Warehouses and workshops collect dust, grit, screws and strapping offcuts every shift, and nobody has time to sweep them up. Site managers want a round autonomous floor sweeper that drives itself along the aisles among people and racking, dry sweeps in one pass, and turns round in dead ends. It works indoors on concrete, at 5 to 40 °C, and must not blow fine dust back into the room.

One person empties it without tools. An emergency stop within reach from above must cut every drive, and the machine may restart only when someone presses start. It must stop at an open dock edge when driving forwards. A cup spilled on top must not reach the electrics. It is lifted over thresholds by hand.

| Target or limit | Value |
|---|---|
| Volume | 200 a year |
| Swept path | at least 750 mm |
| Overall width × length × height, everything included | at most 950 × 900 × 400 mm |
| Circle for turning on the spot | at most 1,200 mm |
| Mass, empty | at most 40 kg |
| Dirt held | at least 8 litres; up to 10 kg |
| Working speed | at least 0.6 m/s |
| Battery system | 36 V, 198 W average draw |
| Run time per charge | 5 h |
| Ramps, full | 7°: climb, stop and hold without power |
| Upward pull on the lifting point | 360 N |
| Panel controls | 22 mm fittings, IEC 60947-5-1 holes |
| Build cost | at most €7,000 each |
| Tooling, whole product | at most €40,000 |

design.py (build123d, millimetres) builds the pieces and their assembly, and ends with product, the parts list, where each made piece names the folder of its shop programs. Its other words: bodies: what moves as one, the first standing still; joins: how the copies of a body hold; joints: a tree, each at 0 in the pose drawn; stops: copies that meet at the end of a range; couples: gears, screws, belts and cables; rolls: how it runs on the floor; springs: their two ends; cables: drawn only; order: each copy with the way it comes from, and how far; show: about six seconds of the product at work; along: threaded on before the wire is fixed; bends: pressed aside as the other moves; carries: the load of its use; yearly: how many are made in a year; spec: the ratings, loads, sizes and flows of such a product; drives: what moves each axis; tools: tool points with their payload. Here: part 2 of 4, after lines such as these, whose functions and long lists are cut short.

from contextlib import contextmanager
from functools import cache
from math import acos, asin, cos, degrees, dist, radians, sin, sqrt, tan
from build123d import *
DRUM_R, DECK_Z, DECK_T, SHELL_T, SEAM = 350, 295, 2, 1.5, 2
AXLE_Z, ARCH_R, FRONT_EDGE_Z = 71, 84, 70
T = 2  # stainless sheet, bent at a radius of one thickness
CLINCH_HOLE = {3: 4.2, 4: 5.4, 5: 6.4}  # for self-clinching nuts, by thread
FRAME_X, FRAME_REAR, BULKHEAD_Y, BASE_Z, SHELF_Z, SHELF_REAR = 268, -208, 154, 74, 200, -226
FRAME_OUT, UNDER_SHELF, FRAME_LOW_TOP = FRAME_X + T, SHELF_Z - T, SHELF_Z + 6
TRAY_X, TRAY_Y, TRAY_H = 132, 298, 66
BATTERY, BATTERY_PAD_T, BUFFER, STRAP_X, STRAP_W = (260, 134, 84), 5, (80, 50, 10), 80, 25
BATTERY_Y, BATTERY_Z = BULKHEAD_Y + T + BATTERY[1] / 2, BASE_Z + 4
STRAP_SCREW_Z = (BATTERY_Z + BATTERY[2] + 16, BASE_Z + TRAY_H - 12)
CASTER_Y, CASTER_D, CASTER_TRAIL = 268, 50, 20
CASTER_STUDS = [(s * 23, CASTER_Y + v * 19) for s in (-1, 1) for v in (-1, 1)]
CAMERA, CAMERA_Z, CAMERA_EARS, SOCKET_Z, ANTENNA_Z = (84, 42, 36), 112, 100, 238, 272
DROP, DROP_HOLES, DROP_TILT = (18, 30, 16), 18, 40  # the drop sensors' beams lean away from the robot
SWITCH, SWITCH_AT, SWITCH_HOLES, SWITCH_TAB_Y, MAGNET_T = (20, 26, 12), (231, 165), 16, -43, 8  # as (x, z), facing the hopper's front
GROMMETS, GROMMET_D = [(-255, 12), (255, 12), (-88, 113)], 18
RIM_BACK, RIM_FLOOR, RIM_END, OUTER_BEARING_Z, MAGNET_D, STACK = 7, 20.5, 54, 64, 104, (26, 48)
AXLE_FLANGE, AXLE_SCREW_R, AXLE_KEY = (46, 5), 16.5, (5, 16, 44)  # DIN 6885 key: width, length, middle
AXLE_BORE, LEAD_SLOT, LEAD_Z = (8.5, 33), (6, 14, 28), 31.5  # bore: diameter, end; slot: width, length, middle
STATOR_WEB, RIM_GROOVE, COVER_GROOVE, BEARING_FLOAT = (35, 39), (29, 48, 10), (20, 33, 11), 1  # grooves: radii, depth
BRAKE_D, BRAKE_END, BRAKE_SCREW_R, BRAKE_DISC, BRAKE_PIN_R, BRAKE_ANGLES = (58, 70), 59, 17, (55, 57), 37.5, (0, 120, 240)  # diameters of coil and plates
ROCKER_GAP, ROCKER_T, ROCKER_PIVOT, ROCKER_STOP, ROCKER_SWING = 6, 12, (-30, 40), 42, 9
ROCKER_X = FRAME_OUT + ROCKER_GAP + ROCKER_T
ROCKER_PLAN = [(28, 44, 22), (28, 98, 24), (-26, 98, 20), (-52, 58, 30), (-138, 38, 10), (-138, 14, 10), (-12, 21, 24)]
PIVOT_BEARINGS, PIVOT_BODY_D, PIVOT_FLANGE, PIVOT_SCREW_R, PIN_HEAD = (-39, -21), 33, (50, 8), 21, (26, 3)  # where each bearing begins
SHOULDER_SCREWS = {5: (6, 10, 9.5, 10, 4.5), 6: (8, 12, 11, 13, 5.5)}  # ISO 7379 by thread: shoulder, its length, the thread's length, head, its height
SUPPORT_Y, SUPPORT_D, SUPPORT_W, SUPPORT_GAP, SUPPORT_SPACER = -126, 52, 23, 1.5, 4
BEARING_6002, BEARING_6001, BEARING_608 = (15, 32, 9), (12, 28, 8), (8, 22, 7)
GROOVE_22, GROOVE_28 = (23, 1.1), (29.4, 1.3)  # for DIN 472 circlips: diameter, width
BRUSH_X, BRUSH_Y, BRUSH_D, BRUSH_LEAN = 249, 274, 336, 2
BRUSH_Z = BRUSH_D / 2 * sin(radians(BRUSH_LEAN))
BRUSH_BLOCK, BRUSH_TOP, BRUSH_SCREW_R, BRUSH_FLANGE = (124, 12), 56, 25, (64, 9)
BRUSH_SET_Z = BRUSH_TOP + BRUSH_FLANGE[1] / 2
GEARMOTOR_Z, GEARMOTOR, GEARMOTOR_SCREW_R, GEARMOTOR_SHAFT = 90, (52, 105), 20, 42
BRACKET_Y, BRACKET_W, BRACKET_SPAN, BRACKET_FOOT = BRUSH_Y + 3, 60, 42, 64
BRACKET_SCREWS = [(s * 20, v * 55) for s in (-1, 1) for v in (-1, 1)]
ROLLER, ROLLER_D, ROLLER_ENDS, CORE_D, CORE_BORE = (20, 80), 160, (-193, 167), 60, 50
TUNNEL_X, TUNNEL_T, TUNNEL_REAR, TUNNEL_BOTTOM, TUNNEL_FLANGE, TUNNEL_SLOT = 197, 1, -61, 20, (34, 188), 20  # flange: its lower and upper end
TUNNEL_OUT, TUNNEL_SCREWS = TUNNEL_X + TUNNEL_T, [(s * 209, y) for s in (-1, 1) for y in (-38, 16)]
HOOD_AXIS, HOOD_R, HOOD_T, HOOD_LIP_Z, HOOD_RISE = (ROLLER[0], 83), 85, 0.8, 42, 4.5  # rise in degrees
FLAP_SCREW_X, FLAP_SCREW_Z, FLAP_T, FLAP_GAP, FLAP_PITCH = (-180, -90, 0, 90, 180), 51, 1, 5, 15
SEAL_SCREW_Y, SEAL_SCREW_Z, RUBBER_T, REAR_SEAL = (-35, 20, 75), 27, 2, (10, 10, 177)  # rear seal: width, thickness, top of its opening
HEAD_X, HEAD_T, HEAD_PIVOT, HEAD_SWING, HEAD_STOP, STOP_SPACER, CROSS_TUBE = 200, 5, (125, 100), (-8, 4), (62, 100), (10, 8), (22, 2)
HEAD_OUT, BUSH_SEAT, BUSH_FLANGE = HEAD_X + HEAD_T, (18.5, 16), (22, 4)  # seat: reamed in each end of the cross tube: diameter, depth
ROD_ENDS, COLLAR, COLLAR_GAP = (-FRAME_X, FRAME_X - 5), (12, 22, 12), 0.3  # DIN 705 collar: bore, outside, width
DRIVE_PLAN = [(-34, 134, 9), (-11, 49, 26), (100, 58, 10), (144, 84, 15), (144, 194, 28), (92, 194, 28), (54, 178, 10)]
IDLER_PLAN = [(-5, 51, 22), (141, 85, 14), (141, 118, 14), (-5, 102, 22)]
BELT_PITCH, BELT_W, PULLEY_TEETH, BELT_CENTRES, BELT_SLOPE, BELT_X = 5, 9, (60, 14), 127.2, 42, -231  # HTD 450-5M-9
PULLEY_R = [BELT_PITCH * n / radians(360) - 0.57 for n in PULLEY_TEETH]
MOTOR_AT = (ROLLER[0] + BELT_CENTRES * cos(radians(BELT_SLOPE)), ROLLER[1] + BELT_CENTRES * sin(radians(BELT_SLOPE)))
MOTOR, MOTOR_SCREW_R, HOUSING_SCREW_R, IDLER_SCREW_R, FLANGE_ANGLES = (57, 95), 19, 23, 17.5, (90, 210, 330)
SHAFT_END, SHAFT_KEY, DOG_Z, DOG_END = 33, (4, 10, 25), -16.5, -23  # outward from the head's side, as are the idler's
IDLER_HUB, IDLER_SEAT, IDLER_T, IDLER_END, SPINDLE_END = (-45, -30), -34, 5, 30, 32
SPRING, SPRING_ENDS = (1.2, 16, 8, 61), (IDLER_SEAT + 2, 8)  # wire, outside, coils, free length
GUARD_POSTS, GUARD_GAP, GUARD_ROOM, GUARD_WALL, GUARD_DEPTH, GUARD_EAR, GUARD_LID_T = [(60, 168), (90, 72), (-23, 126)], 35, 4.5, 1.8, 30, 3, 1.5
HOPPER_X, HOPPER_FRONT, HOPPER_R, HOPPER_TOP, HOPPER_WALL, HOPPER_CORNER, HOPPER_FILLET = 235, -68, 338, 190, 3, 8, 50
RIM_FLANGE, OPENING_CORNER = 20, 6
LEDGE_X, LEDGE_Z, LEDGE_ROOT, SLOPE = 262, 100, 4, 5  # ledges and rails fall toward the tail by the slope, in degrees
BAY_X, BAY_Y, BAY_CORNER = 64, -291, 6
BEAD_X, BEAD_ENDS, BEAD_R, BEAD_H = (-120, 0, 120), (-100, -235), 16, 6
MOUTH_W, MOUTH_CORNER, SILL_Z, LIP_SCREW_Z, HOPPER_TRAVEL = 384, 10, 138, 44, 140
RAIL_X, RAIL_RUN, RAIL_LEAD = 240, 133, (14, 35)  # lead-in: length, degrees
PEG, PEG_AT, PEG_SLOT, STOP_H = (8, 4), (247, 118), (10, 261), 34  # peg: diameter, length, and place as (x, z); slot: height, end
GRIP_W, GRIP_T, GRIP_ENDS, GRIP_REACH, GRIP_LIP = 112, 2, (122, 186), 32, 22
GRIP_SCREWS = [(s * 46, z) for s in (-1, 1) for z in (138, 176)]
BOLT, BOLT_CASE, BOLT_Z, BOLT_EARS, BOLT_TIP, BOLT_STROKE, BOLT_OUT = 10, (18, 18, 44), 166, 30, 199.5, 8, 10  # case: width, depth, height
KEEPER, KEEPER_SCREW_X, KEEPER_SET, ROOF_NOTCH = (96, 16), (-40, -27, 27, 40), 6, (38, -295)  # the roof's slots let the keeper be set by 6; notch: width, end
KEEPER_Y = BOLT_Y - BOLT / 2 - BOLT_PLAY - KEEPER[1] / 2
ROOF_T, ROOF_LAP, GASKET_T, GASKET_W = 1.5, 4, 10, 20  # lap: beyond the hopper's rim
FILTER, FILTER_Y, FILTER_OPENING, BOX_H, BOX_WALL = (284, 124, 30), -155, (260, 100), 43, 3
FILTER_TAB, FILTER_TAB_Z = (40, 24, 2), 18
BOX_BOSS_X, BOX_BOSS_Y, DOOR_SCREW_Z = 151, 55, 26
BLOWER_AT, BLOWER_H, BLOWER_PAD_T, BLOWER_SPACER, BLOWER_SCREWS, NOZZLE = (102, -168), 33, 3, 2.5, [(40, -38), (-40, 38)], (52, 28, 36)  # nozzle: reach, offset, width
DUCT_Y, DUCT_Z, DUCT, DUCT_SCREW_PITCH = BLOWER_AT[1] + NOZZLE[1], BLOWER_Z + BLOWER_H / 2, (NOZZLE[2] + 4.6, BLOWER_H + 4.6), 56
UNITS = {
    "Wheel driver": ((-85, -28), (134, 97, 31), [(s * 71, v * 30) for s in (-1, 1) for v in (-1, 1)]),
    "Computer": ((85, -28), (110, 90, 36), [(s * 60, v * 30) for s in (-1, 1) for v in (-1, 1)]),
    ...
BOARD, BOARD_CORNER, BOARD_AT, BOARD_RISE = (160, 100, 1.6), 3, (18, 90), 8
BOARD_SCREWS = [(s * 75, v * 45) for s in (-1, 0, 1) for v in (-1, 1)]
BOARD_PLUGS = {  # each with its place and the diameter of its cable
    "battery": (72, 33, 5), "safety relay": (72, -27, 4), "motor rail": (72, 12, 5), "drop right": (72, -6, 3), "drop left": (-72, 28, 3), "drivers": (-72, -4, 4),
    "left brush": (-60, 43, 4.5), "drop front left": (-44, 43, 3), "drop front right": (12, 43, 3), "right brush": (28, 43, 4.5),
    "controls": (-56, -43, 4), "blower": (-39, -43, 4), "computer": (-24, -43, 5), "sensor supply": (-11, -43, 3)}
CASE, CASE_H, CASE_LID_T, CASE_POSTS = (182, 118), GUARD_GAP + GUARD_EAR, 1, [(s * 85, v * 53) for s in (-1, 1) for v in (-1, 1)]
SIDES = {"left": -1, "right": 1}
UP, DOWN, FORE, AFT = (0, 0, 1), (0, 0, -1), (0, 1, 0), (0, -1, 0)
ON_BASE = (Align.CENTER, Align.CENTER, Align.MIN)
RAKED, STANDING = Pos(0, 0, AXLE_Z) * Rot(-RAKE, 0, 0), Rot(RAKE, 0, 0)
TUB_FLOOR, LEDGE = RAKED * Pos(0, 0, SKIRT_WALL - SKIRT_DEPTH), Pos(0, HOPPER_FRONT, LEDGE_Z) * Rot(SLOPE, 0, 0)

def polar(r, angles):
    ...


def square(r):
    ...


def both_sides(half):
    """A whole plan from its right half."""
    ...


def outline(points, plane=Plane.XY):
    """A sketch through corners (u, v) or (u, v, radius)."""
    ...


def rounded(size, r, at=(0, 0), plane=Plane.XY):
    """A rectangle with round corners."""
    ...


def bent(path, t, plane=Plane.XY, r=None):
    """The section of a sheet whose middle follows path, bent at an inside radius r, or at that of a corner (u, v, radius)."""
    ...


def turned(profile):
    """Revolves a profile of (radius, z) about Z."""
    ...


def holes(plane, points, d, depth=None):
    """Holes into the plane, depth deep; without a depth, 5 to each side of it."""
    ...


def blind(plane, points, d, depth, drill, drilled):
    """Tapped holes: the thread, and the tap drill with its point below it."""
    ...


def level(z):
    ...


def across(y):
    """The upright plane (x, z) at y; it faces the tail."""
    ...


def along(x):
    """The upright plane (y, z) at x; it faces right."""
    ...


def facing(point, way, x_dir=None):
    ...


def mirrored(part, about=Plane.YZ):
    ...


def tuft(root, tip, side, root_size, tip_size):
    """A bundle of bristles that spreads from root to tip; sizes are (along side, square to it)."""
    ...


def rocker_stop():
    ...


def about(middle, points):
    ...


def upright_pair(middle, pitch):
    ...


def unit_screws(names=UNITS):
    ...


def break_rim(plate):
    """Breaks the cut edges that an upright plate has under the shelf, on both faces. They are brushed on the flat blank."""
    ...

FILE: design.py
def make_battery_strap():
    top, y0, y1 = BATTERY_Z + BATTERY[2] + T / 2, BULKHEAD_Y + T + T / 2, TRAY_Y + T + T / 2
    with BuildPart() as strap:
        extrude(bent([(y0, STRAP_SCREW_Z[0] + 8), (y0, top), (y1, top), (y1, STRAP_SCREW_Z[1] - 8)], T, along(0)), STRAP_W / 2, both=True)
        for y, z in zip((y0, y1), STRAP_SCREW_Z):
            holes(across(y), [(0, z)], 4.5)
    return strap.part


def make_battery_pad():
    with BuildPart() as pad:
        extrude(rounded((BATTERY[0] - 10, BATTERY[1] - 10), 8, (0, BATTERY_Y)), BATTERY_PAD_T)
    return pad.part


def make_battery_buffer():
    with BuildPart() as pad:
        extrude(rounded(BUFFER[:2], 5), BUFFER[2])
    return pad.part


def make_rail():
    """A wide shelf for one ledge of the hopper, with a lead-in bent down behind. Along it the hopper rises into its gasket."""
    front, end = ((LEDGE * Pos(0, y, -T / 2)).position for y in (-0.2, -RAIL_RUN))
    tail = about((end.Y, end.Z), polar(RAIL_LEAD[0], [180 + RAIL_LEAD[1]]))
    with BuildPart() as rail:
        extrude(bent([(front.Y, front.Z), (end.Y, end.Z), *tail], T, along(0)), (FRAME_X - RAIL_X) / 2, both=True)
    return rail.part


def make_hopper_stop():
    """Closes the front of a rail. Its slot takes the hopper's peg, so that dirt heaped at the tail can't tip the tub; the sketch is (x, z)."""
    (h, end), z, low, top = PEG_SLOT, PEG_AT[1], LEDGE_Z - T, LEDGE_Z + STOP_H
    slot = [(RAIL_X, z + h / 2, 2), (end, z + h / 2, 4), (end, z - h / 2, 4), (RAIL_X, z - h / 2, 2)]
    with BuildPart() as stop:
        extrude(outline([(RAIL_X, low), (FRAME_X, low), (FRAME_X, top), (RAIL_X, top, 4), *slot]), T / 2, both=True)
    return stop.part


# ---- Wheel modules

@cache
def make_rocker_right():
    """Lies with its outer face up; the sketch's x is the robot's y."""
    with BuildPart() as rocker:
        extrude(outline(ROCKER_PLAN), -ROCKER_T)
        inner, screws = Plane((0, 0, -ROCKER_T), (1, 0, 0), DOWN), about((0, AXLE_Z), square(AXLE_SCREW_R))
        holes(Plane.XY, [(0, AXLE_Z), ROCKER_PIVOT], 20, ROCKER_T)
        holes(Plane.XY, [rocker_stop(), (SUPPORT_Y, SUPPORT_D / 2)], 8, ROCKER_T)  # spring pin; M8
        holes(Plane.XY, screws, 5.5, ROCKER_T)
        holes(inner, [(u, -v) for u, v in screws], 9.5, 5.3)
    return rocker.part


def make_rocker_left():
    return mirrored(make_rocker_right())


def make_rocker_pin():
    """Pressed into the rocker up to its head. An end screw clamps the inner rings of both bearings, and their spacer, against its shoulder."""
    (d, t), r, end, shoulder = PIN_HEAD, BEARING_6001[0] / 2 - 0.005, PIVOT_BEARINGS[0] + 0.3, PIVOT_BEARINGS[1] + BEARING_6001[2]
    with BuildPart() as pin:
        turned([(0, end), (r - 0.5, end), (r, end + 0.5), (r, shoulder), (8, shoulder), (8, -ROCKER_T), (9.52, -ROCKER_T), (10.02, 0.5 - ROCKER_T), (10.02, 0), (d / 2, 0), (d / 2, t - 0.5), (d / 2 - 0.5, t), (0, t)])
        blind(Plane((0, 0, end), z_dir=DOWN), [(0, 0)], 5, 12, 4.2, 15)
    return pin.part


def make_rocker_housing():
    """Carries the rocker on two sealed bearings, 18 apart. Its flange lies inside the side frame, and its nose is the pilot."""
    (z0, z1), (d, t), w, r, seat = PIVOT_BEARINGS, PIVOT_FLANGE, BEARING_6001[2], PIVOT_BODY_D / 2, BEARING_6001[1] / 2 - 0.01
    wall, nose = FRAME_X - ROCKER_X, z1 + w
    with BuildPart() as housing:
        turned([(seat + 0.5, z0), (r - 0.5, z0), (r, z0 + 0.5), (r, wall - t), (d / 2, wall - t), (d / 2, wall), (r, wall), (r, nose - 0.5), (r - 0.5, nose), (seat + 0.5, nose), (seat, nose - 0.5), (seat, z1),
                (12, z1), (12, z0 + w), (seat, z0 + w), (seat, z0 + 0.5)])
        holes(level(wall), square(PIVOT_SCREW_R), 4, t)
    return housing.part


def keyseat(key, shaft_d, depth):
    w, length, middle = key
    with BuildSketch(along(shaft_d / 2 - depth)) as seat:
        with Locations((0, middle)):
            SlotOverall(length, w, rotation=90)
    return seat.sketch


def make_wheel_axle():
    (d, t), r, shoulder, end = AXLE_FLANGE, BEARING_6002[0] / 2, RIM_FLOOR - BEARING_6002[2], OUTER_BEARING_Z + BEARING_6002[2] - 0.3
    bore, bored = AXLE_BORE[0] / 2, AXLE_BORE[1]
    with BuildPart() as axle:
        turned([(bore + 0.5, -10), (9.49, -10), (9.99, -9.5), (9.99, 0), (d / 2, 0), (d / 2, t), (10, t), (10, shoulder - 0.5), (9.5, shoulder), (r, shoulder), (r, end - 0.5), (r - 0.5, end), (0, end),
                (0, bored + bore / tan(radians(59))), (bore, bored), (bore, -9.5)])
        blind(level(end), [(0, 0)], 6, 12, 5, 15)
        holes(level(t), square(AXLE_SCREW_R), 5, t)
        extrude(keyseat(LEAD_SLOT, 2 * r, r - 1).rotate(Axis.Z, 180), r, mode=Mode.SUBTRACT)  # the stator's lead curves through this slot into the bore
        extrude(keyseat(AXLE_KEY, 2 * r, 3), 5, mode=Mode.SUBTRACT)
    return axle.part


def make_axle_key():
    with BuildPart() as key:
        extrude(keyseat(AXLE_KEY, BEARING_6002[0], 3), AXLE_KEY[0])
    return key.part


def make_stator():
    """Its lead is threaded through the axle first, and drawn after it as the hub slides on; the plug's housing is fitted last."""
    (z0, z1), r, (w0, w1) = STACK, MAGNET_D / 2 - 4.5, STATOR_WEB
    with BuildPart() as stator:
        turned([(7.51, RIM_FLOOR), (10, RIM_FLOOR), (10, RIM_FLOOR + 2), (13, RIM_FLOOR + 2), (13, w0), (30, w0), (30, z0), (r, z0), (r, z1), (30, z1), (30, w1), (13, w1),
                (13, z1 + 5), (10, z1 + 5), (10, OUTER_BEARING_Z), (7.51, OUTER_BEARING_Z)])
        with BuildSketch(level(z0)):
            with PolarLocations(r, 18, 10):
                Rectangle(6, 2.5)
        extrude(amount=z1 - z0, mode=Mode.SUBTRACT)  # slot openings
        with BuildSketch(level(z0 - 4)):
            with PolarLocations(38.5, 18):
                Rectangle(10, 10)
        extrude(amount=z1 - z0 + 8)  # coils
        with Locations((7.5, 0, RIM_FLOOR + 2)):
            Box(4.6, AXLE_KEY[0] + 0.04, z1 - RIM_FLOOR + 3, align=ON_BASE, mode=Mode.SUBTRACT)
            Box(4.6, AXLE_KEY[0] + 0.04, 4, mode=Mode.SUBTRACT)
        with Locations((-10, 0, RIM_FLOOR)):
            Box(8, LEAD_SLOT[0], w0 - RIM_FLOOR, align=ON_BASE, mode=Mode.SUBTRACT)  # open at the hub's end, to pass over the lead
        holes(level(w1), polar(BRAKE_SCREW_R, BRAKE_ANGLES), 3, w1 - w0)
        holes(level(w1), [(-24, 0)], 5, w1 - w0)  # the brake's leads
    return stator.part


def make_brake():
    """When the coil is off, springs of 160 N clamp the disc at a mean radius of 31; coil, armature and end plate as one"""
    (coil, r), (z0, z1) = (d / 2 for d in BRAKE_D), BRAKE_DISC
    with BuildPart() as brake:
        turned([(13.3, STATOR_WEB[1]), (coil, STATOR_WEB[1]), (coil, z0 - 2.5), (r, z0 - 2.5), (r, z0 - 0.1), (27, z0 - 0.1), (27, z1 + 0.1), (r, z1 + 0.1), (r, BRAKE_END), (13.3, BRAKE_END)])
        holes(level(BRAKE_END), polar(BRAKE_SCREW_R, BRAKE_ANGLES), 3.4, BRAKE_END - STATOR_WEB[1])
    return brake.part


def make_brake_disc():
    with BuildPart() as disc:
        add(ring(54.4, 2 * BRAKE_PIN_R + 8, *BRAKE_DISC))
        holes(level(BRAKE_DISC[1]), polar(BRAKE_PIN_R, BRAKE_ANGLES), 4.2)
    return disc.part


def make_wave_washer():
    """2.5 high when free."""
    wave = [(-20 + 8 * k, BEARING_FLOAT - 0.1 if k % 2 else 0.1) for k in range(6)]
    with BuildPart() as washer:
        extrude(bent(wave, 0.4, across(0), 6), 20, both=True)
        add(ring(26.8, BEARING_6002[1] - 0.4, -1, 2), mode=Mode.INTERSECT)
    return washer.part


def ring(bore, outside, z0, z1):
    with BuildPart() as part:
        turned([(bore / 2, z0), (outside / 2, z0), (outside / 2, z1), (bore / 2, z1)])
    return part.part


def make_magnet_ring():
    return ring(MAGNET_D - 8, MAGNET_D - 0.06, *STACK)


def make_encoder_ring():
    return ring(40, 54, RIM_FLOOR, RIM_FLOOR + 2)


def make_encoder_head():
    with BuildPart() as head:
        with Locations((0, 23, RIM_FLOOR + 3)):
            Box(14, 9, STATOR_WEB[0] - RIM_FLOOR - 3, align=ON_BASE)
    return head.part


def make_shaft_seal():
    return ring(20, 28, RIM_BACK + 0.2, RIM_BACK + 4.2)


def make_support_spacer():
    return ring(8.2, 12, 0, SUPPORT_SPACER)


def make_caster_plate():
    with BuildPart() as plate:
        extrude(rounded((60, 50), 5), -2.5)
        holes(Plane.XY, about((0, -CASTER_Y), CASTER_STUDS), 5.5)
        turned([(0, -2.5), (18, -2.5), (18, -8), (5, -8), (5, -12), (8, -12), (8, -14), (0, -14)])
    return plate.part


def make_caster_fork():
    axle = (-CASTER_TRAIL, CASTER_D / 2 - BASE_Z + T)
    with BuildPart() as fork:
        turned([(5.05, -8.05), (19, -8.05), (19, -11.95), (5.05, -11.95)])
        for x in (-13, 11):
            extrude(outline([(13, -11), (-14, -11), (axle[0] - 10, axle[1] - 8, 7), (axle[0] + 6, axle[1] - 8, 7)], along(x)), 2)
        with Locations(facing((0, *axle), (1, 0, 0))):
            Cylinder(4, 30)
    return fork.part


def make_caster_wheel():
    with BuildPart() as wheel:
        turned([(4.05, -10.8), (8, -10.8), (8, -9), (CASTER_D / 2, -9, 4), (CASTER_D / 2, 9, 4), (8, 9), (8, 10.8), (4.05, 10.8)])
    return wheel.part


# ---- Side brush drives

BRUSH_AXIS = Pos(0, BRUSH_Y, BRUSH_Z) * Rot(-BRUSH_LEAN, 0, 0)


def make_brush_bracket():
    """A bridge whose top leans forward, so that the brush sweeps with its front edge."""
    seat, foot = BRUSH_AXIS * Pos(0, 0, GEARMOTOR_Z - T / 2), BASE_Z + T / 2
    top = [(y, seat.position.Z - (y - seat.position.Y) * tan(radians(BRUSH_LEAN))) for y in (BRACKET_Y - BRACKET_SPAN, BRACKET_Y + BRACKET_SPAN)]
    with BuildPart() as bracket:
        extrude(bent([(BRACKET_Y - BRACKET_FOOT, foot), (top[0][0], foot), *top, (top[1][0], foot), (BRACKET_Y + BRACKET_FOOT, foot)], T, along(0)), BRACKET_W / 2, both=True)
        holes(Plane(seat), [(0, 0)], 28.3)
        holes(Plane(seat), square(GEARMOTOR_SCREW_R), 5.5)
        holes(level(foot), about((0, BRACKET_Y), BRACKET_SCREWS), 4.5)
    return bracket.part


def make_gearmotor():
    r, top = GEARMOTOR[0] / 2, GEARMOTOR[1]
    with BuildPart() as motor:
        turned([(5.05, -3), (14, -3), (14, 0), (r, 0), (r, 44), (r - 1, 44), (r - 1, top - 10), (r, top - 10), (r, top, 3), (0, top), (0, 25), (8, 25), (8, 15), (5.05, 15)])
        holes(Plane((0, 0, 0), z_dir=DOWN), square(GEARMOTOR_SCREW_R), 5, 10)
    return motor.part


def make_gearmotor_shaft():
    with BuildPart() as shaft:
        turned([(0, -GEARMOTOR_SHAFT), (4.5, -GEARMOTOR_SHAFT), (4.99, 0.5 - GEARMOTOR_SHAFT), (4.99, 15.05), (7.9, 15.05), (7.9, 24.9), (0, 24.9)])
        with Locations((5, 0, -GEARMOTOR_SHAFT)):
            Box(2, 10, GEARMOTOR_SHAFT - 6, align=ON_BASE, mode=Mode.SUBTRACT)  # flat for the set screw
    return shaft.part


def make_brush_hub():
    """Slides down the motor's shaft, by up to 8, to set how hard the bristles bear. A long key reaches its set screw from outside, between brush and base plate."""
    z0, top, r, t = BRUSH_TOP, GEARMOTOR_Z - 9, BRUSH_FLANGE[0] / 2, BRUSH_FLANGE[1]
    with BuildPart() as hub:
        turned([(5, z0 - 3), (7.4, z0 - 3), (7.9, z0 - 2.5), (7.9, z0), (r, z0), (r, z0 + t), (10, z0 + t), (10, top - 0.5), (9.5, top), (5.5, top), (5, top - 0.5)])
        holes(level(z0 + t), polar(BRUSH_SCREW_R, FLANGE_ANGLES), 5, t)
        holes(along(r), [(0, BRUSH_SET_Z)], 5, r - 3)
        holes(along(r), [(0, BRUSH_SET_Z)], 5.5, r - 14)
    return hub.part


# ---- Tunnel and roller head

def swung(point, lift):
    """Where a point (y, z) of the head goes when the head lifts by that angle."""
    moved = (Vector(point) - Vector(HEAD_PIVOT)).rotate(Axis.Z, -lift) + Vector(HEAD_PIVOT)
    return moved.X, moved.Y


def tunnel_side(brushed):
    """What both sides share; drawn as the right one. One flange lies under the shelf, the other carries the rear seal."""
    t, mid, rear, (low, high) = TUNNEL_T, TUNNEL_X + TUNNEL_T / 2, TUNNEL_REAR + 2 * TUNNEL_T, TUNNEL_FLANGE
    r, y0, y1, wall = HOOD_R + 2, TUNNEL_REAR + 9, TUNNEL_SCREWS[1][1] + 14, along(TUNNEL_X)
    ends = [Vector(swung(ROLLER, lift)) for lift in HEAD_SWING]
    with BuildPart() as side:
        extrude(outline([(rear, TUNNEL_BOTTOM, 3), (HOOD_AXIS[0] + r, TUNNEL_BOTTOM, 4), (HOOD_AXIS[0] + r, HOOD_AXIS[1] + r, r), (rear, HOOD_AXIS[1] + r)], wall), t)
        if brushed:
            break_rim(side)
        extrude(outline([(rear, HOOD_AXIS[1]), (y1, HOOD_AXIS[1]), (y1, high), (rear, high)], wall), t)
        extrude(bent([(mid, high), (mid, UNDER_SHELF - t / 2), (TUNNEL_X + 21, UNDER_SHELF - t / 2)], t, across(y1)), y1 - y0)
        extrude(bent([(mid, rear + 5), (mid, TUNNEL_REAR + t / 2), (TUNNEL_X + 16, TUNNEL_REAR + t / 2)], t, level(low)), high - low)
        with BuildSketch(wall):
            SlotCenterPoint((ends[0] + ends[1]) / 2, ends[0], TUNNEL_SLOT)
        extrude(amount=t, mode=Mode.SUBTRACT)
        holes(level(UNDER_SHELF), TUNNEL_SCREWS[2:], CLINCH_HOLE[4], t)
        holes(wall, [(y, SEAL_SCREW_Z) for y in SEAL_SCREW_Y], CLINCH_HOLE[4])
    return side.part


def make_tunnel_side_right(brushed=True):
    return tunnel_side(brushed)


def make_tunnel_side_left(brushed=True):
    with BuildPart() as side:
        add(mirrored(tunnel_side(brushed)))
        holes(along(-TUNNEL_X), [HEAD_STOP], CLINCH_HOLE[5])
    return side.part


def make_cross_tube():
    d, wall = CROSS_TUBE
    with BuildPart() as tube:
        add(ring(d - 2 * wall, d, -HEAD_OUT, HEAD_OUT))
        for s in SIDES.values():
            holes(Plane((0, 0, s * HEAD_OUT), z_dir=(0, 0, s)), [(0, 0)], *BUSH_SEAT)
    return tube.part


def make_idler_side():
    wall = along(HEAD_OUT)
    with BuildPart() as side:
        extrude(outline(IDLER_PLAN, wall), -HEAD_T)
        holes(wall, [HEAD_PIVOT], CROSS_TUBE[0] + 0.2, HEAD_T)
        holes(wall, [ROLLER], 22, HEAD_T)
        holes(wall, about(ROLLER, polar(IDLER_SCREW_R, FLANGE_ANGLES)), 4, HEAD_T)
    return side.part


def make_drive_side():
    """Thick enough that 100 N in the belt toes the shafts in by under 0.2 degrees."""
    wall, (low, high) = along(-HEAD_X), [swung(HEAD_STOP, -lift) for lift in HEAD_SWING]
    with BuildPart() as side:
        extrude(outline(DRIVE_PLAN, wall), -HEAD_T)
        holes(wall, [HEAD_PIVOT], CROSS_TUBE[0] + 0.2, HEAD_T)
        holes(wall, [ROLLER], 24, HEAD_T)
        holes(wall, [((low[0] + high[0]) / 2, (low[1] + high[1]) / 2)], round(STOP_SPACER[0] + dist(low, high) + 0.05, 1), HEAD_T)  # the stop's spacer ends the swing both ways
        holes(wall, about(ROLLER, polar(HOUSING_SCREW_R, FLANGE_ANGLES)) + GUARD_POSTS, 4, HEAD_T)
        with BuildSketch(wall):  # slots to tension the belt
            with Locations(MOTOR_AT):
                SlotCenterToCenter(3, 22.4, rotation=BELT_SLOPE)
            with Locations(about(MOTOR_AT, motor_screws())):
                SlotCenterToCenter(3, 4.5, rotation=BELT_SLOPE)
        extrude(amount=-HEAD_T, mode=Mode.SUBTRACT)
    return side.part


def motor_screws():
    return polar(MOTOR_SCREW_R, [BELT_SLOPE + a for a in (45, 135, 225, 315)])


def make_hood():
    """Guides the dirt up the front of the roller and over its top into the hopper's mouth."""
    r, rear = HOOD_R + HOOD_T / 2, TUNNEL_REAR + HOOD_T / 2
    front, brow = HOOD_AXIS[0] + r, HOOD_AXIS[1] + r * tan(radians(45 - HOOD_RISE / 2))
    path = [(front, HOOD_LIP_Z), (front, brow, HOOD_R), (rear, brow + (front - rear) * tan(radians(HOOD_RISE))), (rear, TUNNEL_FLANGE[1])]
    with BuildPart() as hood:
        extrude(bent(path, HOOD_T, along(0)), TUNNEL_X, both=True)
        holes(across(front), [(x, FLAP_SCREW_Z) for x in FLAP_SCREW_X], 4.5)
    return hood.part


def strip(u0, u1, v0, v1, t, screws, d):
    with BuildPart() as part:
        extrude(rounded((u1 - u0, v1 - v0), 2, ((u0 + u1) / 2, (v0 + v1) / 2)), t)
        holes(Plane.XY, screws, d)
    return part.part


def make_front_flap():
    with BuildPart() as flap:
        add(strip(1 - TUNNEL_X, TUNNEL_X - 1, FLAP_GAP - FLAP_SCREW_Z, 8, FLAP_T, [(x, 0) for x in FLAP_SCREW_X], 4.5))
        with GridLocations(FLAP_PITCH, 0, 25, 1):
            with Locations((0, -FLAP_SCREW_Z, 0)):
                Box(1, 82, 10, mode=Mode.SUBTRACT)  # the fingers between the slits ride over light litter
    return flap.part


def make_flap_strip():
    return strip(4 - TUNNEL_X, TUNNEL_X - 4, -8, 8, T, [(x, 0) for x in FLAP_SCREW_X], CLINCH_HOLE[4])


def seal_screws():
    return [(y - SEAL_SCREW_Y[1], 0) for y in SEAL_SCREW_Y]


def make_side_seal():
    return strip(-85.5, 85.5, 2 - SEAL_SCREW_Z, 5.5, RUBBER_T, seal_screws(), 4.5)


def make_seal_strip():
    return strip(-76, 76, -5.5, 5.5, T, seal_screws(), 4.5)


def make_rear_seal():
    """Soft open-cell foam, 2.5 kPa as squeezed. It frames the hopper's mouth, and runs down to the side seals and the ground lip; the sketch is (x, z)."""
    (w, t, top), x, low = REAR_SEAL, TUNNEL_OUT + 3, TUNNEL_FLANGE[0] + 1
    with BuildPart() as seal:
        extrude(outline(both_sides([(x, top, 3), (x, low), (x + w, low), (x + w, top + w, 5)])), t)
    return seal.part


def make_pivot_rod():
    """Screwed to the left side frame. Its right end, 5 short, floats in the other on a shoulder screw; two collars centre the head on it."""
    with BuildPart() as rod:
        with Locations((0, 0, ROD_ENDS[0])):
            Cylinder(6, ROD_ENDS[1] - ROD_ENDS[0], align=ON_BASE)
        chamfer(rod.edges().filter_by(GeomType.CIRCLE), 0.5)
        for z, way in zip(ROD_ENDS, (DOWN, UP)):
            blind(Plane((0, 0, z), z_dir=way), [(0, 0)], 6, 14, 5, 17)
    return rod.part


def make_rod_collar():
    with BuildPart() as collar:
        add(ring(COLLAR[0] + 0.02, COLLAR[1], 0, COLLAR[2]))
        holes(along(COLLAR[1] / 2), [(0, COLLAR[2] / 2)], 6, COLLAR[1] / 2)
    return collar.part


def make_pivot_bush():
    r, (d, end) = BUSH_SEAT[0] / 2 + 0.04, BUSH_FLANGE
    with BuildPart() as bush:
        turned([(6.6, -12), (r - 0.5, -12), (r, -11.5), (r, 0), (d / 2, 0), (d / 2, end), (6.6, end), (6.1, end - 0.5), (6.1, -11.5)])
    return bush.part


def make_bearing_housing():
    seat, depth = BEARING_6001[1] / 2 - 0.01, 2 * BEARING_6001[2]
    with BuildPart() as housing:
        turned([(seat + 0.5, 0), (29, 0), (29, 6), (18, 6), (18, depth + 1.5), (17.5, depth + 2), (12, depth + 2), (12, depth), (seat, depth), (seat, 0.5)])
        holes(level(6), polar(HOUSING_SCREW_R, FLANGE_ANGLES), 4.5, 6)
    return housing.part

def make_roller_shaft():
    r = BEARING_6001[0] / 2
    with BuildPart() as shaft:
        turned([(0, DOG_END), (7, DOG_END), (7.49, DOG_END + 0.5), (7.49, 0), (r, 0), (r, SHAFT_END - 0.5), (r - 0.5, SHAFT_END), (0, SHAFT_END)])
        blind(level(SHAFT_END), [(0, 0)], 5, 10, 4.2, 13)
        holes(along(8), [(0, DOG_Z)], 5, 16)
        extrude(keyseat(SHAFT_KEY, 2 * r, 2.5), 4, mode=Mode.SUBTRACT)
    return shaft.part


def make_shaft_key():
    with BuildPart() as key:
        extrude(keyseat(SHAFT_KEY, BEARING_6001[0], 2.5), SHAFT_KEY[0])
    return key.part


def make_drive_hub():
    r, collar = CORE_BORE / 2 - 0.15, -ROLLER_ENDS[0] - HEAD_OUT
    with BuildPart() as hub:
        turned([(7.5, DOG_END), (r - 1, DOG_END), (r, DOG_END + 1), (r, collar), (29, collar), (29, collar + 2), (8, collar + 2), (7.5, collar + 1.5)])
        holes(along(r), [(0, DOG_Z)], 5, 2 * r)
    return hub.part


def make_idler_hub():
    """Its spring presses it into the roller, which drags it round. Pulled back by its collar, it lets the roller out through the hopper's opening, without tools."""
    r, seat, collar = CORE_BORE / 2 - 0.15, BEARING_6001[1] / 2 - 0.02, ROLLER_ENDS[1] - HEAD_OUT
    (z0, z1), shoulder = IDLER_HUB, IDLER_SEAT - BEARING_6001[2]
    with BuildPart() as hub:
        turned([(12, z0), (r - 2, z0), (r, z0 + 3), (r, collar), (34, collar), (34, z1), (seat + 0.5, z1), (seat, z1 - 0.5), (seat, shoulder), (12, shoulder)])
        holes(level(IDLER_SEAT + GROOVE_28[1]), [(0, 0)], *GROOVE_28)
    return hub.part


def make_idler_flange():
    """Guides the spindle, and seats its spring."""
    r, room, seat = BEARING_6001[0] / 2, SPRING[1] / 2 + 0.5, SPRING_ENDS[1]
    with BuildPart() as flange:
        turned([(room, -HEAD_T), (10.4, -HEAD_T), (10.9, 0.5 - HEAD_T), (10.9, 0), (24, 0), (24, IDLER_T), (12, IDLER_T), (12, IDLER_END - 0.5), (11.5, IDLER_END), (r, IDLER_END), (r, seat), (room, seat)])
        holes(level(IDLER_T), polar(IDLER_SCREW_R, FLANGE_ANGLES), 4.5, IDLER_T)
    return flange.part


def make_idler_spindle():
    """The bearing's inner ring sits between its collar and a screwed washer, so the hub stays on when the roller is out."""
    r, nose, collar = BEARING_6001[0] / 2, IDLER_SEAT - BEARING_6001[2], SPRING_ENDS[0]
    with BuildPart() as spindle:
        turned([(0, nose), (r - 0.5, nose), (r - 0.005, nose + 0.5), (r - 0.005, IDLER_SEAT), (8, IDLER_SEAT), (8, collar), (r - 0.03, collar), (r - 0.03, SPINDLE_END - 0.5), (r - 0.53, SPINDLE_END), (0, SPINDLE_END)])
        for end in (level(SPINDLE_END), Plane((0, 0, nose), z_dir=DOWN)):
            blind(end, [(0, 0)], 5, 10, 4.2, 13)
    return spindle.part


def make_idler_spring():
    return ring(SPRING[1] - 2 * SPRING[0], SPRING[1], 0, SPRING_ENDS[1] - SPRING_ENDS[0])


def make_roller():
    """Six chevron rows of bristles on a tube; it lies along Z. Only its driven end has a slot, so it fits one way round."""
    length, tufts = ROLLER_ENDS[1] - ROLLER_ENDS[0], 21
    with BuildPart() as roller:
        add(ring(CORE_BORE, CORE_D, 0, length))
        Box(CORE_D + 2, 5.2, 16, mode=Mode.SUBTRACT)
        spots = [(length / 2 + 17 * (k - tufts // 2), 2.5 * abs(k - tufts // 2)) for k in range(tufts)]
        add([tuft((CORE_D / 2 - 1, 0, z), (ROLLER_D / 2 - 0.15, 0, z), UP, (9, 5), (15.5, 9)).rotate(Axis.Z, 60 * row + turn) for row in range(6) for z, turn in spots])
    return roller.part


def pulley(r, teeth, z0, z1):
    with BuildSketch(level(z0)) as rim:
        Circle(r)
        with PolarLocations(r - 0.6, teeth):
            Circle(1.5, mode=Mode.SUBTRACT)
    extrude(rim.sketch, z1 - z0)


BELT_Z = -BELT_X - HEAD_OUT


def make_large_pulley():
    z0, z1 = BELT_Z - 6, BELT_Z + 6
    with BuildPart() as wheel:
        pulley(PULLEY_R[0], PULLEY_TEETH[0], z0, z1)
        holes(level(z1), [(0, 0)], 2 * PULLEY_R[0] - 14, 8)
        turned([(0, 16), (8.4, 16), (8.4, z0 - 1), (12, z0 - 1), (12, SHAFT_END + 0.3), (0, SHAFT_END + 0.3)])
        holes(level(40), [(0, 0)], 12.02, 40)
        with Locations((6, 0, 0)):
            Box(3.6, SHAFT_KEY[0] + 0.04, 40, align=ON_BASE, mode=Mode.SUBTRACT)
    return wheel.part


def make_small_pulley():
    z0, z1, r = BELT_Z - 5.5, BELT_Z + 5.5, PULLEY_R[1]
    with BuildPart() as wheel:
        pulley(r, PULLEY_TEETH[1], z0, z1)
        turned([(0, 8), (9, 8), (9, z0 - 1), (r + 2.5, z0 - 1), (r + 2.5, z0), (0, z0)])
        turned([(0, z1), (r + 2.5, z1), (r + 2.5, z1 + 1), (0, z1 + 1)])
        holes(level(40), [(0, 0)], 8, 40)
        holes(along(9), [(0, 13.5)], 4, 7)
    return wheel.part


def belt_loop(more):
    (r0, r1), turn = (r + more for r in PULLEY_R), degrees(acos((PULLEY_R[0] - PULLEY_R[1]) / BELT_CENTRES))
    big, small = polar(r0, (turn, 180, -turn)), about((BELT_CENTRES, 0), polar(r1, (-turn, 0, turn)))
    with BuildSketch() as loop:
        with BuildLine():
            ThreePointArc(*big)
            Line(big[2], small[0])
            ThreePointArc(*small)
            Line(small[2], big[0])
        make_face()
    return loop.sketch


def make_belt():  # its back only
    with BuildPart() as belt:
        extrude(belt_loop(1.7), BELT_W / 2, both=True)
        extrude(belt_loop(0.02), BELT_W / 2, both=True, mode=Mode.SUBTRACT)
    return belt.part


BELT_RUN = Pos(*ROLLER) * Rot(0, 0, BELT_SLOPE)


def guard_plan():
    """The belt's loop, with an ear for each standoff."""
    with BuildSketch() as plan:
        add(BELT_RUN * belt_loop(GUARD_ROOM + GUARD_WALL))
        for post_at in GUARD_POSTS:
            SlotCenterPoint(((post_at[0] + ROLLER[0]) / 2, (post_at[1] + ROLLER[1]) / 2), post_at, 14)
        with Locations(GUARD_POSTS):
            Circle(2.25, mode=Mode.SUBTRACT)
    return plan.sketch


def make_belt_guard():
    """A fence round belt and pulleys. With its lid off, the belt is tensioned or changed in place."""
    with BuildPart() as guard:
        extrude(guard_plan(), GUARD_EAR, dir=UP)
        extrude(BELT_RUN * belt_loop(GUARD_ROOM + GUARD_WALL), GUARD_DEPTH, dir=UP)
        extrude(BELT_RUN * belt_loop(GUARD_ROOM), GUARD_DEPTH, dir=UP, mode=Mode.SUBTRACT)
    return guard.part


def make_guard_lid():
    with BuildPart() as lid:
        extrude(guard_plan(), GUARD_LID_T, dir=UP)
    return lid.part


def make_roller_motor():
    r, length = MOTOR[0] / 2, MOTOR[1]
    with BuildPart() as motor:
        turned([(4.05, 1.8), (11, 1.8), (11, 0), (r, 0), (r, -12), (r - 0.7, -12), (r - 0.7, 14 - length), (r, 14 - length), (r, -length, 3), (0, -length), (0, -70), (14, -70), (14, -15), (4.05, -15)])
        holes(Plane.XY, square(MOTOR_SCREW_R), 4, 8)
    return motor.part


def make_roller_motor_rotor():
    with BuildPart() as rotor:
        turned([(0, -69.9), (13.5, -69.9), (13.5, -15.1), (3.99, -15.1), (3.99, 36.5), (3.5, 37), (0, 37)])
        with Locations((4.5, 0, 8)):
            Box(2, 8, 30, align=ON_BASE, mode=Mode.SUBTRACT)  # flat for the set screw
    return rotor.part


# ---- Hopper, filter and blower

def creases(part):
    """Its sharp edges."""
    sides = lambda edge: [face.normal_at(edge @ 0.5) for face in part.faces() if edge in face.edges()]
    return [edge for edge in part.edges() if sides(edge)[0].dot(sides(edge)[-1]) < 0.99]


def bay(inset):
    """The room in the tub's tail for its grip and bolt."""
    return rounded((2 * (BAY_X + inset), 100), BAY_CORNER + inset, (0, BAY_Y + inset - 50))


def floor_bead(inset):
    with BuildPart() as bead:
        with BuildSketch():
            with Locations((0, sum(BEAD_ENDS) / 2)):
                SlotCenterToCenter(BEAD_ENDS[0] - BEAD_ENDS[1], 2 * (BEAD_R + inset), rotation=90)
            split(bisect_by=Plane.YZ)
        revolve(axis=Axis.Y)
    return bead.part


@cache
def hopper_body(inset=0):
    """The closed tank that the tub is cut from, as a solid."""
    x, y, top = HOPPER_X - inset, HOPPER_FRONT - inset, HOPPER_TOP - inset
    with BuildPart() as body:
        Cylinder(HOPPER_R - inset, 2 * top, rotation=(0, 0, 90))
        split(bisect_by=Plane(TUB_FLOOR * Pos(0, 0, inset)), keep=Keep.TOP)
        fillet(body.faces().sort_by(Axis.Z)[0].edges(), HOPPER_FILLET - inset)
        extrude(outline(both_sides([(LEDGE_X - inset, y), (LEDGE_X - inset, -DRUM_R)])), top, mode=Mode.INTERSECT)
        for s in SIDES.values():
            under_ledge = [(s * x, inset, LEDGE_ROOT + inset), (s * DRUM_R, inset), (s * DRUM_R, -DRUM_R), (s * x, -DRUM_R)]
            extrude(LEDGE * outline(under_ledge, across(0)), DRUM_R, both=True, mode=Mode.SUBTRACT)
        extrude(bay(inset), top, mode=Mode.SUBTRACT)
        fillet(creases(body.part), HOPPER_CORNER - inset)
        add([TUB_FLOOR * Pos(u, 0, BEAD_H - BEAD_R) * floor_bead(inset) for u in BEAD_X], mode=Mode.SUBTRACT)
    return body.part


def hopper_opening():
    """The plan of the opening in its top. It leaves a flange that keeps the walls from folding in, and runs out into the mouth, over which the tub is emptied."""
    with BuildSketch() as opening:
        add(rim_plan(-RIM_FLANGE - OPENING_CORNER))
        offset(amount=OPENING_CORNER)
        with Locations((0, HOPPER_FRONT)):
            Rectangle(MOUTH_W, 3 * RIM_FLANGE)
    return opening.sketch


def hopper_fixings():
    """The places of its rivet nuts, each facing out of the wall."""
    front, tail = facing((0, HOPPER_FRONT, 0), FORE, (-1, 0, 0)), across(BAY_Y)
    return {"lip": spots(front, [(x, LIP_SCREW_Z) for x in FLAP_SCREW_X]), "magnet": spots(front, upright_pair((-SWITCH_AT[0], SWITCH_AT[1]), SWITCH_HOLES)),
            "peg": spots(front, [(s * PEG_AT[0], PEG_AT[1]) for s in (-1, 1)]), "grip": spots(tail, GRIP_SCREWS), "bolt": spots(tail, bolt_screws())}


def bolt_screws():
    return [(s * BOLT_EARS / 2, BOLT_Z) for s in (-1, 1)]


def make_hopper():
    """An open tub that holds 11 litres below its sill, drawn standing on its floor. The ledges that carry it lap the rails by 22, with 5 of side play, so 1 % of moulding scatter neither jams nor drops it."""
    with BuildPart() as hopper:
        add(STANDING * hopper_body())
        add(STANDING * hopper_body(HOPPER_WALL), mode=Mode.SUBTRACT)
        extrude(STANDING * (level(HOPPER_TOP) * hopper_opening()), 2 * HOPPER_CORNER, dir=UP, both=True, mode=Mode.SUBTRACT)
        mouth = rounded((MOUTH_W, 2 * (HOPPER_TOP - SILL_Z)), MOUTH_CORNER, (0, HOPPER_TOP), across(HOPPER_FRONT))
        extrude(STANDING * mouth, 2 * HOPPER_WALL, mode=Mode.SUBTRACT)
        for places in hopper_fixings().values():
            for at in places:
                holes(Plane(STANDING * at), [(0, 0)], 6)
    return hopper.part


def make_hopper_grip():
    """Stiffens the bay's wall under the bolt. The fingers hook up behind its lip, 85 or more above the floor, and the thumb presses the bolt down."""
    y, (low, high) = BAY_Y - GRIP_T / 2, GRIP_ENDS
    with BuildPart() as grip:
        extrude(bent([(y, high), (y, low), (y - GRIP_REACH, low, 6), (y - GRIP_REACH, low - GRIP_LIP)], GRIP_T, along(0)), GRIP_W / 2, both=True)
        holes(across(y), GRIP_SCREWS + bolt_screws(), 4.5)
    return grip.part


def make_bolt_case():
    """Lies on the grip; the sketch is (x, z). Its spring is left out"""
    w, depth, h = BOLT_CASE
    with BuildPart() as case:
        extrude(rounded((BOLT_EARS + 12, 16), 4, (0, BOLT_Z)), 2)
        extrude(rounded((w, h), 1, (0, BOLT_Z)), depth)
        extrude(rounded((BOLT + 0.2, BOLT + 0.2), 0.2, (0, BOLT_OUT), across(BOLT_Z + h / 2)), h - 2, mode=Mode.SUBTRACT)
        with Locations((0, BOLT_Z - BOLT_STROKE / 2, depth)):
            Box(6.2, 6 + BOLT_STROKE, 10, mode=Mode.SUBTRACT)  # the slot for the thumb pad ends the stroke both ways
        holes(Plane.XY, bolt_screws(), 4.5)
    return case.part


def make_bolt():
    """Bevelled in front, so that it slams under the keeper, and square behind."""
    near, far, foot, pad = BOLT_OUT - BOLT / 2, BOLT_OUT + BOLT / 2, BOLT_Z - 10, BOLT_CASE[1] + 0.5
    with BuildPart() as bolt:
        extrude(outline([(foot, near), (BOLT_TIP - BOLT + 1, near), (BOLT_TIP, far - 1), (BOLT_TIP, far), (foot, far)], along(0)), BOLT / 2, both=True)
        with Locations((0, BOLT_Z, far)):
            Box(6, 6, pad - far, align=ON_BASE)
        extrude(rounded((20, 6), 2, (0, BOLT_Z), level(pad)), 16)
    return bolt.part


def make_keeper():
    """Bridges the roof's notch behind the bolt; it is set with the hopper pushed onto its stops."""
    return strip(-KEEPER[0] / 2, KEEPER[0] / 2, -KEEPER[1] / 2, KEEPER[1] / 2, T, [(x, 0) for x in KEEPER_SCREW_X], CLINCH_HOLE[3])


def rim_plan(more, with_bay=True):
    """The outline of the hopper's rim, grown by more."""
    with BuildSketch() as plan:
        Circle(HOPPER_R + more)
        add(outline(both_sides([(LEDGE_X + more, HOPPER_FRONT + more), (LEDGE_X + more, -DRUM_R)])), mode=Mode.INTERSECT)
        if with_bay:
            add(bay(max(-more, 1 - BAY_CORNER)), mode=Mode.SUBTRACT)
    return plan.sketch


def box_screws():
    return [(s * BOX_BOSS_X, FILTER_Y + v * BOX_BOSS_Y) for s in (-1, 1) for v in (-1, 1)]


def make_hopper_roof():
    """Stays under the shelf, and shuts the open tub."""
    with BuildPart() as roof:
        extrude(rim_plan(ROOF_LAP, False), ROOF_T)
        extrude(rounded((ROOF_NOTCH[0], 100), 3, (0, ROOF_NOTCH[1] - 50)), ROOF_T, mode=Mode.SUBTRACT)
        extrude(rounded(FILTER_OPENING, 10, (0, FILTER_Y)), ROOF_T, mode=Mode.SUBTRACT)
        with BuildSketch():
            with Locations([(x, KEEPER_Y) for x in KEEPER_SCREW_X]):
                SlotCenterToCenter(KEEPER_SET, 3.2, rotation=90)
        extrude(amount=ROOF_T, mode=Mode.SUBTRACT)
        holes(Plane.XY, box_screws(), 4.5)
        holes(Plane.XY, unit_screws(["Safety relay"])[:1], 10)  # clears a nut of the shelf
    return roof.part


def make_ground_lip():
    return strip(-TUNNEL_OUT - RUBBER_T, TUNNEL_OUT + RUBBER_T, 2 - LIP_SCREW_Z, 8, RUBBER_T, [(x, 0) for x in FLAP_SCREW_X], 4.5)


def make_lip_strip():
    return strip(4 - TUNNEL_X, TUNNEL_X - 4, -8, 8, T, [(x, 0) for x in FLAP_SCREW_X], 4.5)


def make_hopper_gasket():
    """Soft open-cell foam, 2.5 kPa as squeezed, with a slip facing. The rails lift the hopper's rim into it in the last 40 of its way."""
    with BuildPart() as gasket:
        extrude(rim_plan(ROOF_LAP), -GASKET_T)
        extrude(rim_plan(ROOF_LAP - GASKET_W), -GASKET_T, mode=Mode.SUBTRACT)
    return gasket.part


def box_rear():
    return -FILTER[1] / 2 - 0.2


def blower_screws():
    return about((BLOWER_AT[0], BLOWER_AT[1] - FILTER_Y), BLOWER_SCREWS)


def make_filter_box():
    """Open below and at the rear, where the filter slides in; the blower draws from the room above the filter."""
    w, d, h = FILTER
    bosses = [(s * BOX_BOSS_X, v * BOX_BOSS_Y) for s in (-1, 1) for v in (-1, 1)]
    with BuildPart() as box:
        extrude(outline(both_sides([(w / 2 + BOX_WALL, box_rear()), (w / 2 + BOX_WALL, d / 2 + BOX_WALL, 3)])), BOX_H)
        for x, y in bosses:
            extrude(rounded((16, -2 * box_rear() - 2 * BOX_BOSS_Y), 2, (x - x / abs(x), y)), BOX_H)
        with Locations((0, -10, 0)):
            Box(w + 0.6, d + 20.4, h - 1, align=ON_BASE, mode=Mode.SUBTRACT)  # its ledge squeezes the filter's foam rim from 3 to 2
        extrude(outline(about((box_rear(), h - 1), [(0, 0), (2, 0), (0, 2)]), along(0)), w / 2 + 0.3, both=True, mode=Mode.SUBTRACT)  # lead-in
        extrude(rounded((w - 8, d - 8), 4), BOX_H - BOX_WALL, mode=Mode.SUBTRACT)
        with Locations(*[(x, y, BOX_H - 9) for x, y in blower_screws()]):
            Cylinder(5.5, 9, align=ON_BASE)
        holes(level(BOX_H), [(BLOWER_AT[0], BLOWER_AT[1] - FILTER_Y)], 64, BOX_WALL)
        holes(level(BOX_H), blower_screws(), 5, 9)  # heat-set inserts
        holes(Plane((0, 0, 0), (1, 0, 0), DOWN), bosses, 5, 9)
        holes(across(box_rear()), [(s * BOX_BOSS_X, DOOR_SCREW_Z) for s in (-1, 1)], 5, 9)
    return box.part


def make_filter_door():
    with BuildPart() as door:
        add(strip(-BOX_BOSS_X - 7, BOX_BOSS_X + 7, 0.5, BOX_H - 3, 2, [(s * BOX_BOSS_X, DOOR_SCREW_Z) for s in (-1, 1)], 4.5))
        extrude(rounded((FILTER_TAB[0] + 2, FILTER_TAB[2] + 1.5), 1, (0, FILTER_TAB_Z + FILTER_TAB[2] / 2)), 2, mode=Mode.SUBTRACT)
    return door.part


def make_filter():
    (w, d, h), pleats = FILTER, 26
    pitch = (w - 16) / pleats
    fold = [(8 - w / 2 + pitch * k / 2, 1 if k % 2 else h - 4) for k in range(2 * pleats + 1)]
    with BuildPart() as panel:
        Box(w, d, h, align=ON_BASE)
        Box(w - 16, d - 16, h, align=ON_BASE, mode=Mode.SUBTRACT)
        extrude(outline(fold + [(x, z + 3) for x, z in fold[::-1]], across(0)), d / 2 - 8, both=True)
        extrude(rounded((FILTER_TAB[0], FILTER_TAB[1] + 6), 4, (0, 3 - (d + FILTER_TAB[1]) / 2), level(FILTER_TAB_Z)), FILTER_TAB[2])  # pull tab
    return panel.part


def make_blower_pad():
    with BuildPart() as pad:
        extrude(rounded((94, 90), 6), BLOWER_PAD_T)
        holes(Plane.XY, [(0, 0)], 64)
        holes(Plane.XY, BLOWER_SCREWS, 8.2)
    return pad.part


def make_blower_spacer():
    return ring(4.3, 8, 0, BLOWER_SPACER)


def make_blower():
    reach, side, width = NOZZLE
    with BuildPart() as case:
        Cylinder(side + width / 2, BLOWER_H, align=ON_BASE)
        with Locations((reach / 2, side, 0)):
            Box(reach, width, BLOWER_H, align=ON_BASE)
        for x, y in BLOWER_SCREWS:
            extrude(rounded((22, 22), 5, (x - 5.5 * x / abs(x), y - 5.5 * y / abs(y))), 4)
        with Locations((0, 0, 2)):
            Cylinder(side + width / 2 - 2, BLOWER_H - 4, align=ON_BASE, mode=Mode.SUBTRACT)
            with Locations((reach / 2 + 1, side, 0)):
                Box(reach + 2, width - 4, BLOWER_H - 4, align=ON_BASE, mode=Mode.SUBTRACT)
        holes(level(2), [(0, 0)], 62, 2)
        holes(Plane.XY, BLOWER_SCREWS, 4.5)
        turned([(0, 10), (12, 10), (12, 14), (8, 14), (8, BLOWER_H - 1), (0, BLOWER_H - 1)])  # stator
    return case.part


def make_impeller():
    top = BLOWER_H - 3.5
    with BuildPart() as impeller:
        turned([(0, 7), (15, 7), (15, top - 1.5), (39, top - 1.5), (39, top), (8.05, top), (8.05, 14.05), (12.1, 14.05), (12.1, 9.95), (0, 9.95)])
        with BuildSketch(level(4)):
            with PolarLocations(34, 18):
                Rectangle(9, 1.2, rotation=25)
        extrude(amount=top - 5)
    return impeller.part


def make_duct():
    """Slips over the blower's nozzle and leads its air out through the side frame; lies along Z from its flange."""
    length = FRAME_OUT - BLOWER_AT[0] - NOZZLE[0] + 6
    with BuildPart() as duct:
        extrude(rounded((DUCT_SCREW_PITCH + 12, DUCT[1] + 6), 4), 3)
        extrude(rounded(DUCT, 2), -length)
        Box(DUCT[0] - 4, DUCT[1] - 4, 3 * length, mode=Mode.SUBTRACT)
        holes(Plane.XY, [(v * DUCT_SCREW_PITCH / 2, 0) for v in (-1, 1)], 4.5)
    return duct.part


# ---- Electrics

def make_control_board():
    with BuildPart() as board:
        extrude(rounded(BOARD[:2], BOARD_CORNER), BOARD[2])
        holes(Plane.XY, BOARD_SCREWS, 3.2)
    return board.part


def cable_exit(name):
    """Where a plug's cable turns toward the case's wall, just under the lid, and its way out."""
    x, y, d = BOARD_PLUGS[name]
    way = Vector(x, 0, 0) if abs(x) / BOARD[0] > abs(y) / BOARD[1] else Vector(0, y, 0)
    return Vector(x, y, CASE_H - d / 2 - 0.2), way.normalized()


def make_board_case():
    """Hangs by its ears round the board, just clear of the shelf. Each cable is laid into a notch of its own, and the lid shuts them in."""
    with BuildPart() as case:
        extrude(rounded([v + 2 * GUARD_WALL for v in CASE], 6, plane=level(CASE_H)), 0.2 - CASE_H)
        extrude(rounded(CASE, 6 - GUARD_WALL), CASE_H, mode=Mode.SUBTRACT)
        for x, y in CASE_POSTS:
            extrude(rounded((13, 13), 4, (x, y), level(GUARD_GAP)), GUARD_EAR)
        holes(level(CASE_H), CASE_POSTS, 4.5)
        for name, (_, _, d) in BOARD_PLUGS.items():
            at, way = cable_exit(name)
            extrude(rounded((d + 0.4, d + 10.4), d / 2, (0, 5), Plane(at, Vector(UP).cross(way), way)), 25, mode=Mode.SUBTRACT)
    return case.part


def make_board_lid():
    with BuildPart() as lid:
        extrude(rounded([v + 2 * GUARD_WALL + 2 for v in CASE], 7), CASE_LID_T)
        holes(Plane.XY, CASE_POSTS, 4.5)
    return lid.part


def shelf_unit(name, fins):
    """A bought case on its mounting flange."""
    _, (w, d, h), screws = UNITS[name]
    with BuildPart() as case:
        extrude(rounded((max(w, 2 * screws[-1][0] + 10), max(d, 2 * screws[-1][1] + 10)), 3), 2)
        extrude(rounded((w, d), 2), h)
        holes(Plane.XY, screws, 4.5)
        if fins:
            with Locations((0, 0, h)):
                with GridLocations((w - 12) / fins, 0, fins, 1):
                    Box((w - 12) / fins - 2.5, d, 10, mode=Mode.SUBTRACT)
    return case.part


def make_wheel_driver():
    return shelf_unit("Wheel driver", 12)


def make_computer():
    return shelf_unit("Computer", 10)


def make_roller_driver():
    return shelf_unit("Roller driver", 6)


def make_safety_relay():
    return shelf_unit("Safety relay", 0)


def make_contactor():
    return shelf_unit("Contactor", 0)


def make_fuse_holder():
    return shelf_unit("Fuse holder", 0)


def make_battery():
    with BuildPart() as pack:
        Box(*BATTERY, align=ON_BASE)
        fillet(pack.edges(), 4)
    return pack.part


def make_camera():
    w, depth, h = CAMERA
    with BuildPart() as camera:
        extrude(rounded((CAMERA_EARS + 10, 16), 4), 2)
        extrude(rounded((w, h), 5), depth)
        holes(Plane.XY, [(s * CAMERA_EARS / 2, 0) for s in (-1, 1)], 4.5)
        holes(level(depth), [(x, 0) for x in (-26, 0, 26)], 14, 1.5)  # lenses
    return camera.part


def small_sensor(size, pitch, d=3.4):
    with BuildPart() as sensor:
        extrude(rounded(size[:2], 2), size[2])
        holes(level(size[2]), [(0, v * pitch / 2) for v in (-1, 1)], d, size[2])
    return sensor.part


def make_drop_sensor():
    return small_sensor(DROP, DROP_HOLES)


def make_hopper_switch():
    return small_sensor(SWITCH, SWITCH_HOLES)


def make_switch_magnet():
    return small_sensor((*SWITCH[:2], MAGNET_T), SWITCH_HOLES, 4.5)


def make_grommet():  # without the diaphragm that grips the cable
    r, t = GROMMET_D / 2, T
    with BuildPart() as grommet:
        turned([(r - 2, -t - 3), (r - 0.5, -t - 3), (r + 1, -t), (r, -t), (r, 0), (r + 2, 0), (r + 2, 2, 1), (r - 2, 2)])
    return grommet.part


# ---- Standard parts

HEADS = {"ISO7380": {3: (5.7, 1.65), 4: (7.6, 2.2), 5: (9.5, 2.75), 6: (10.5, 3.3), 8: (14, 4.4)}, "ISO4762": {3: (5.5, 3), 4: (7, 4), 5: (8.5, 5)}}


def hex_socket(z, across_flats, depth):
    with BuildSketch(level(z)) as socket:
        RegularPolygon(across_flats / 2, 6, major_radius=False)
    extrude(socket.sketch, -depth, mode=Mode.SUBTRACT)


def screw(standard, d, length):
    head, h = HEADS[standard][d]
    crown = [(head / 2, 0.15 * h), (0.4 * head, 0.62 * h), (0.24 * head, h)] if standard == "ISO7380" else [(head / 2, 0.9 * h), (0.45 * head, h)]
    with BuildPart() as part:
        turned([(0, -length), (0.38 * d, -length), (d / 2, 0.12 * d - length), (d / 2, 0), (head / 2, 0), *crown, (0, h)])
        hex_socket(h, (0.6 if standard == "ISO7380" else 0.8) * d, 0.55 * h)
    return part.part


def set_screw(d, length):
    with BuildPart() as part:
        turned([(0, -length), (0.38 * d, -length), (d / 2, 0.12 * d - length), (d / 2, 0), (0, 0)])
        hex_socket(0, d / 2, 2)
    return part.part


def shoulder_screw(d):
    """Its origin is the step that seats on the work."""
    shoulder, length, tail, head, h = SHOULDER_SCREWS[d]
    with BuildPart() as part:
        turned([(0, -tail), (0.38 * d, -tail), (d / 2, 0.12 * d - tail), (d / 2, 0), (shoulder / 2 - 0.01, 0), (shoulder / 2 - 0.01, length), (head / 2, length), (head / 2, length + h), (0, length + h)])
        hex_socket(length + h, shoulder / 2, 0.55 * h)
    return part.part


def nut(d, across_flats, h):
    with BuildPart() as part:
        with BuildSketch():
            RegularPolygon(across_flats / 2, 6, major_radius=False)
            Circle(d / 2, mode=Mode.SUBTRACT)
        extrude(amount=h)
    return part.part


def lock_nut(d, across_flats, h, total):
    with BuildPart() as part:
        add(nut(d, across_flats, h))
        turned([(d / 2, h), (0.47 * across_flats, h), (0.4 * across_flats, total), (d / 2, total)])
    return part.part


def clinch_nut(d, outside, h):
    with BuildPart() as part:
        turned([(d / 2, -0.9), (CLINCH_HOLE[d] / 2, -0.9), (CLINCH_HOLE[d] / 2, 0), (outside / 2, 0), (outside / 2, h), (d / 2, h)])
    return part.part


def spring_pin(d, length):  # as driven in, with its slot shut
    with BuildPart() as part:
        turned([(0.3 * d, 0), (0.42 * d, 0), (d / 2, 0.1 * d), (d / 2, length - 0.1 * d), (0.42 * d, length), (0.3 * d, length)])
    return part.part


def circlip(groove, t, width, lug):
    """DIN 472, as it sits in its groove."""
    r, gap, eye = groove[0] / 2, 6, 4
    with BuildPart() as part:
        with BuildSketch():
            with Locations((r, 0)):
                Rectangle(2 * lug + 2, gap + 2 * eye)
            Circle(r, mode=Mode.INTERSECT)
            add(Circle(r, mode=Mode.PRIVATE) - Circle(r - width, mode=Mode.PRIVATE))
            with Locations((r, 0)):
                Rectangle(2 * r, gap, mode=Mode.SUBTRACT)
            with Locations([(r - lug + 1, s * (gap + eye) / 2) for s in (-1, 1)]):
                Circle(1, mode=Mode.SUBTRACT)
        extrude(amount=t)
    return part.part


def stud(d, length):
    with BuildPart() as part:
        Cylinder(d / 2, length, align=ON_BASE)
    return part.part


def standoff(d, across_flats, length, tail):
    """Hexagon, tapped at the top, with a threaded tail below."""
    with BuildPart() as part:
        add(nut(d, across_flats, length))
        turned([(0, -tail), (d / 2, -tail), (d / 2, max(length - 10, 1.5)), (0, max(length - 10, 1.5))])
    return part.part


def thumb_screw(d, length):
    with BuildPart() as part:
        turned([(0, -length), (d / 2, -length), (d / 2, 0), (d, 0), (d, 6), (2 * d, 6), (2 * d, 9.5), (0, 9.5)])
    return part.part


def raceway(d, outside, width, play):
    r = d / 2 + 0.155 * (outside - d) + play
    return [(r, 0.3 * width + play), (r - 0.6, 0.3 * width + play), (r - 0.6, 0.7 * width - play), (r, 0.7 * width - play)]
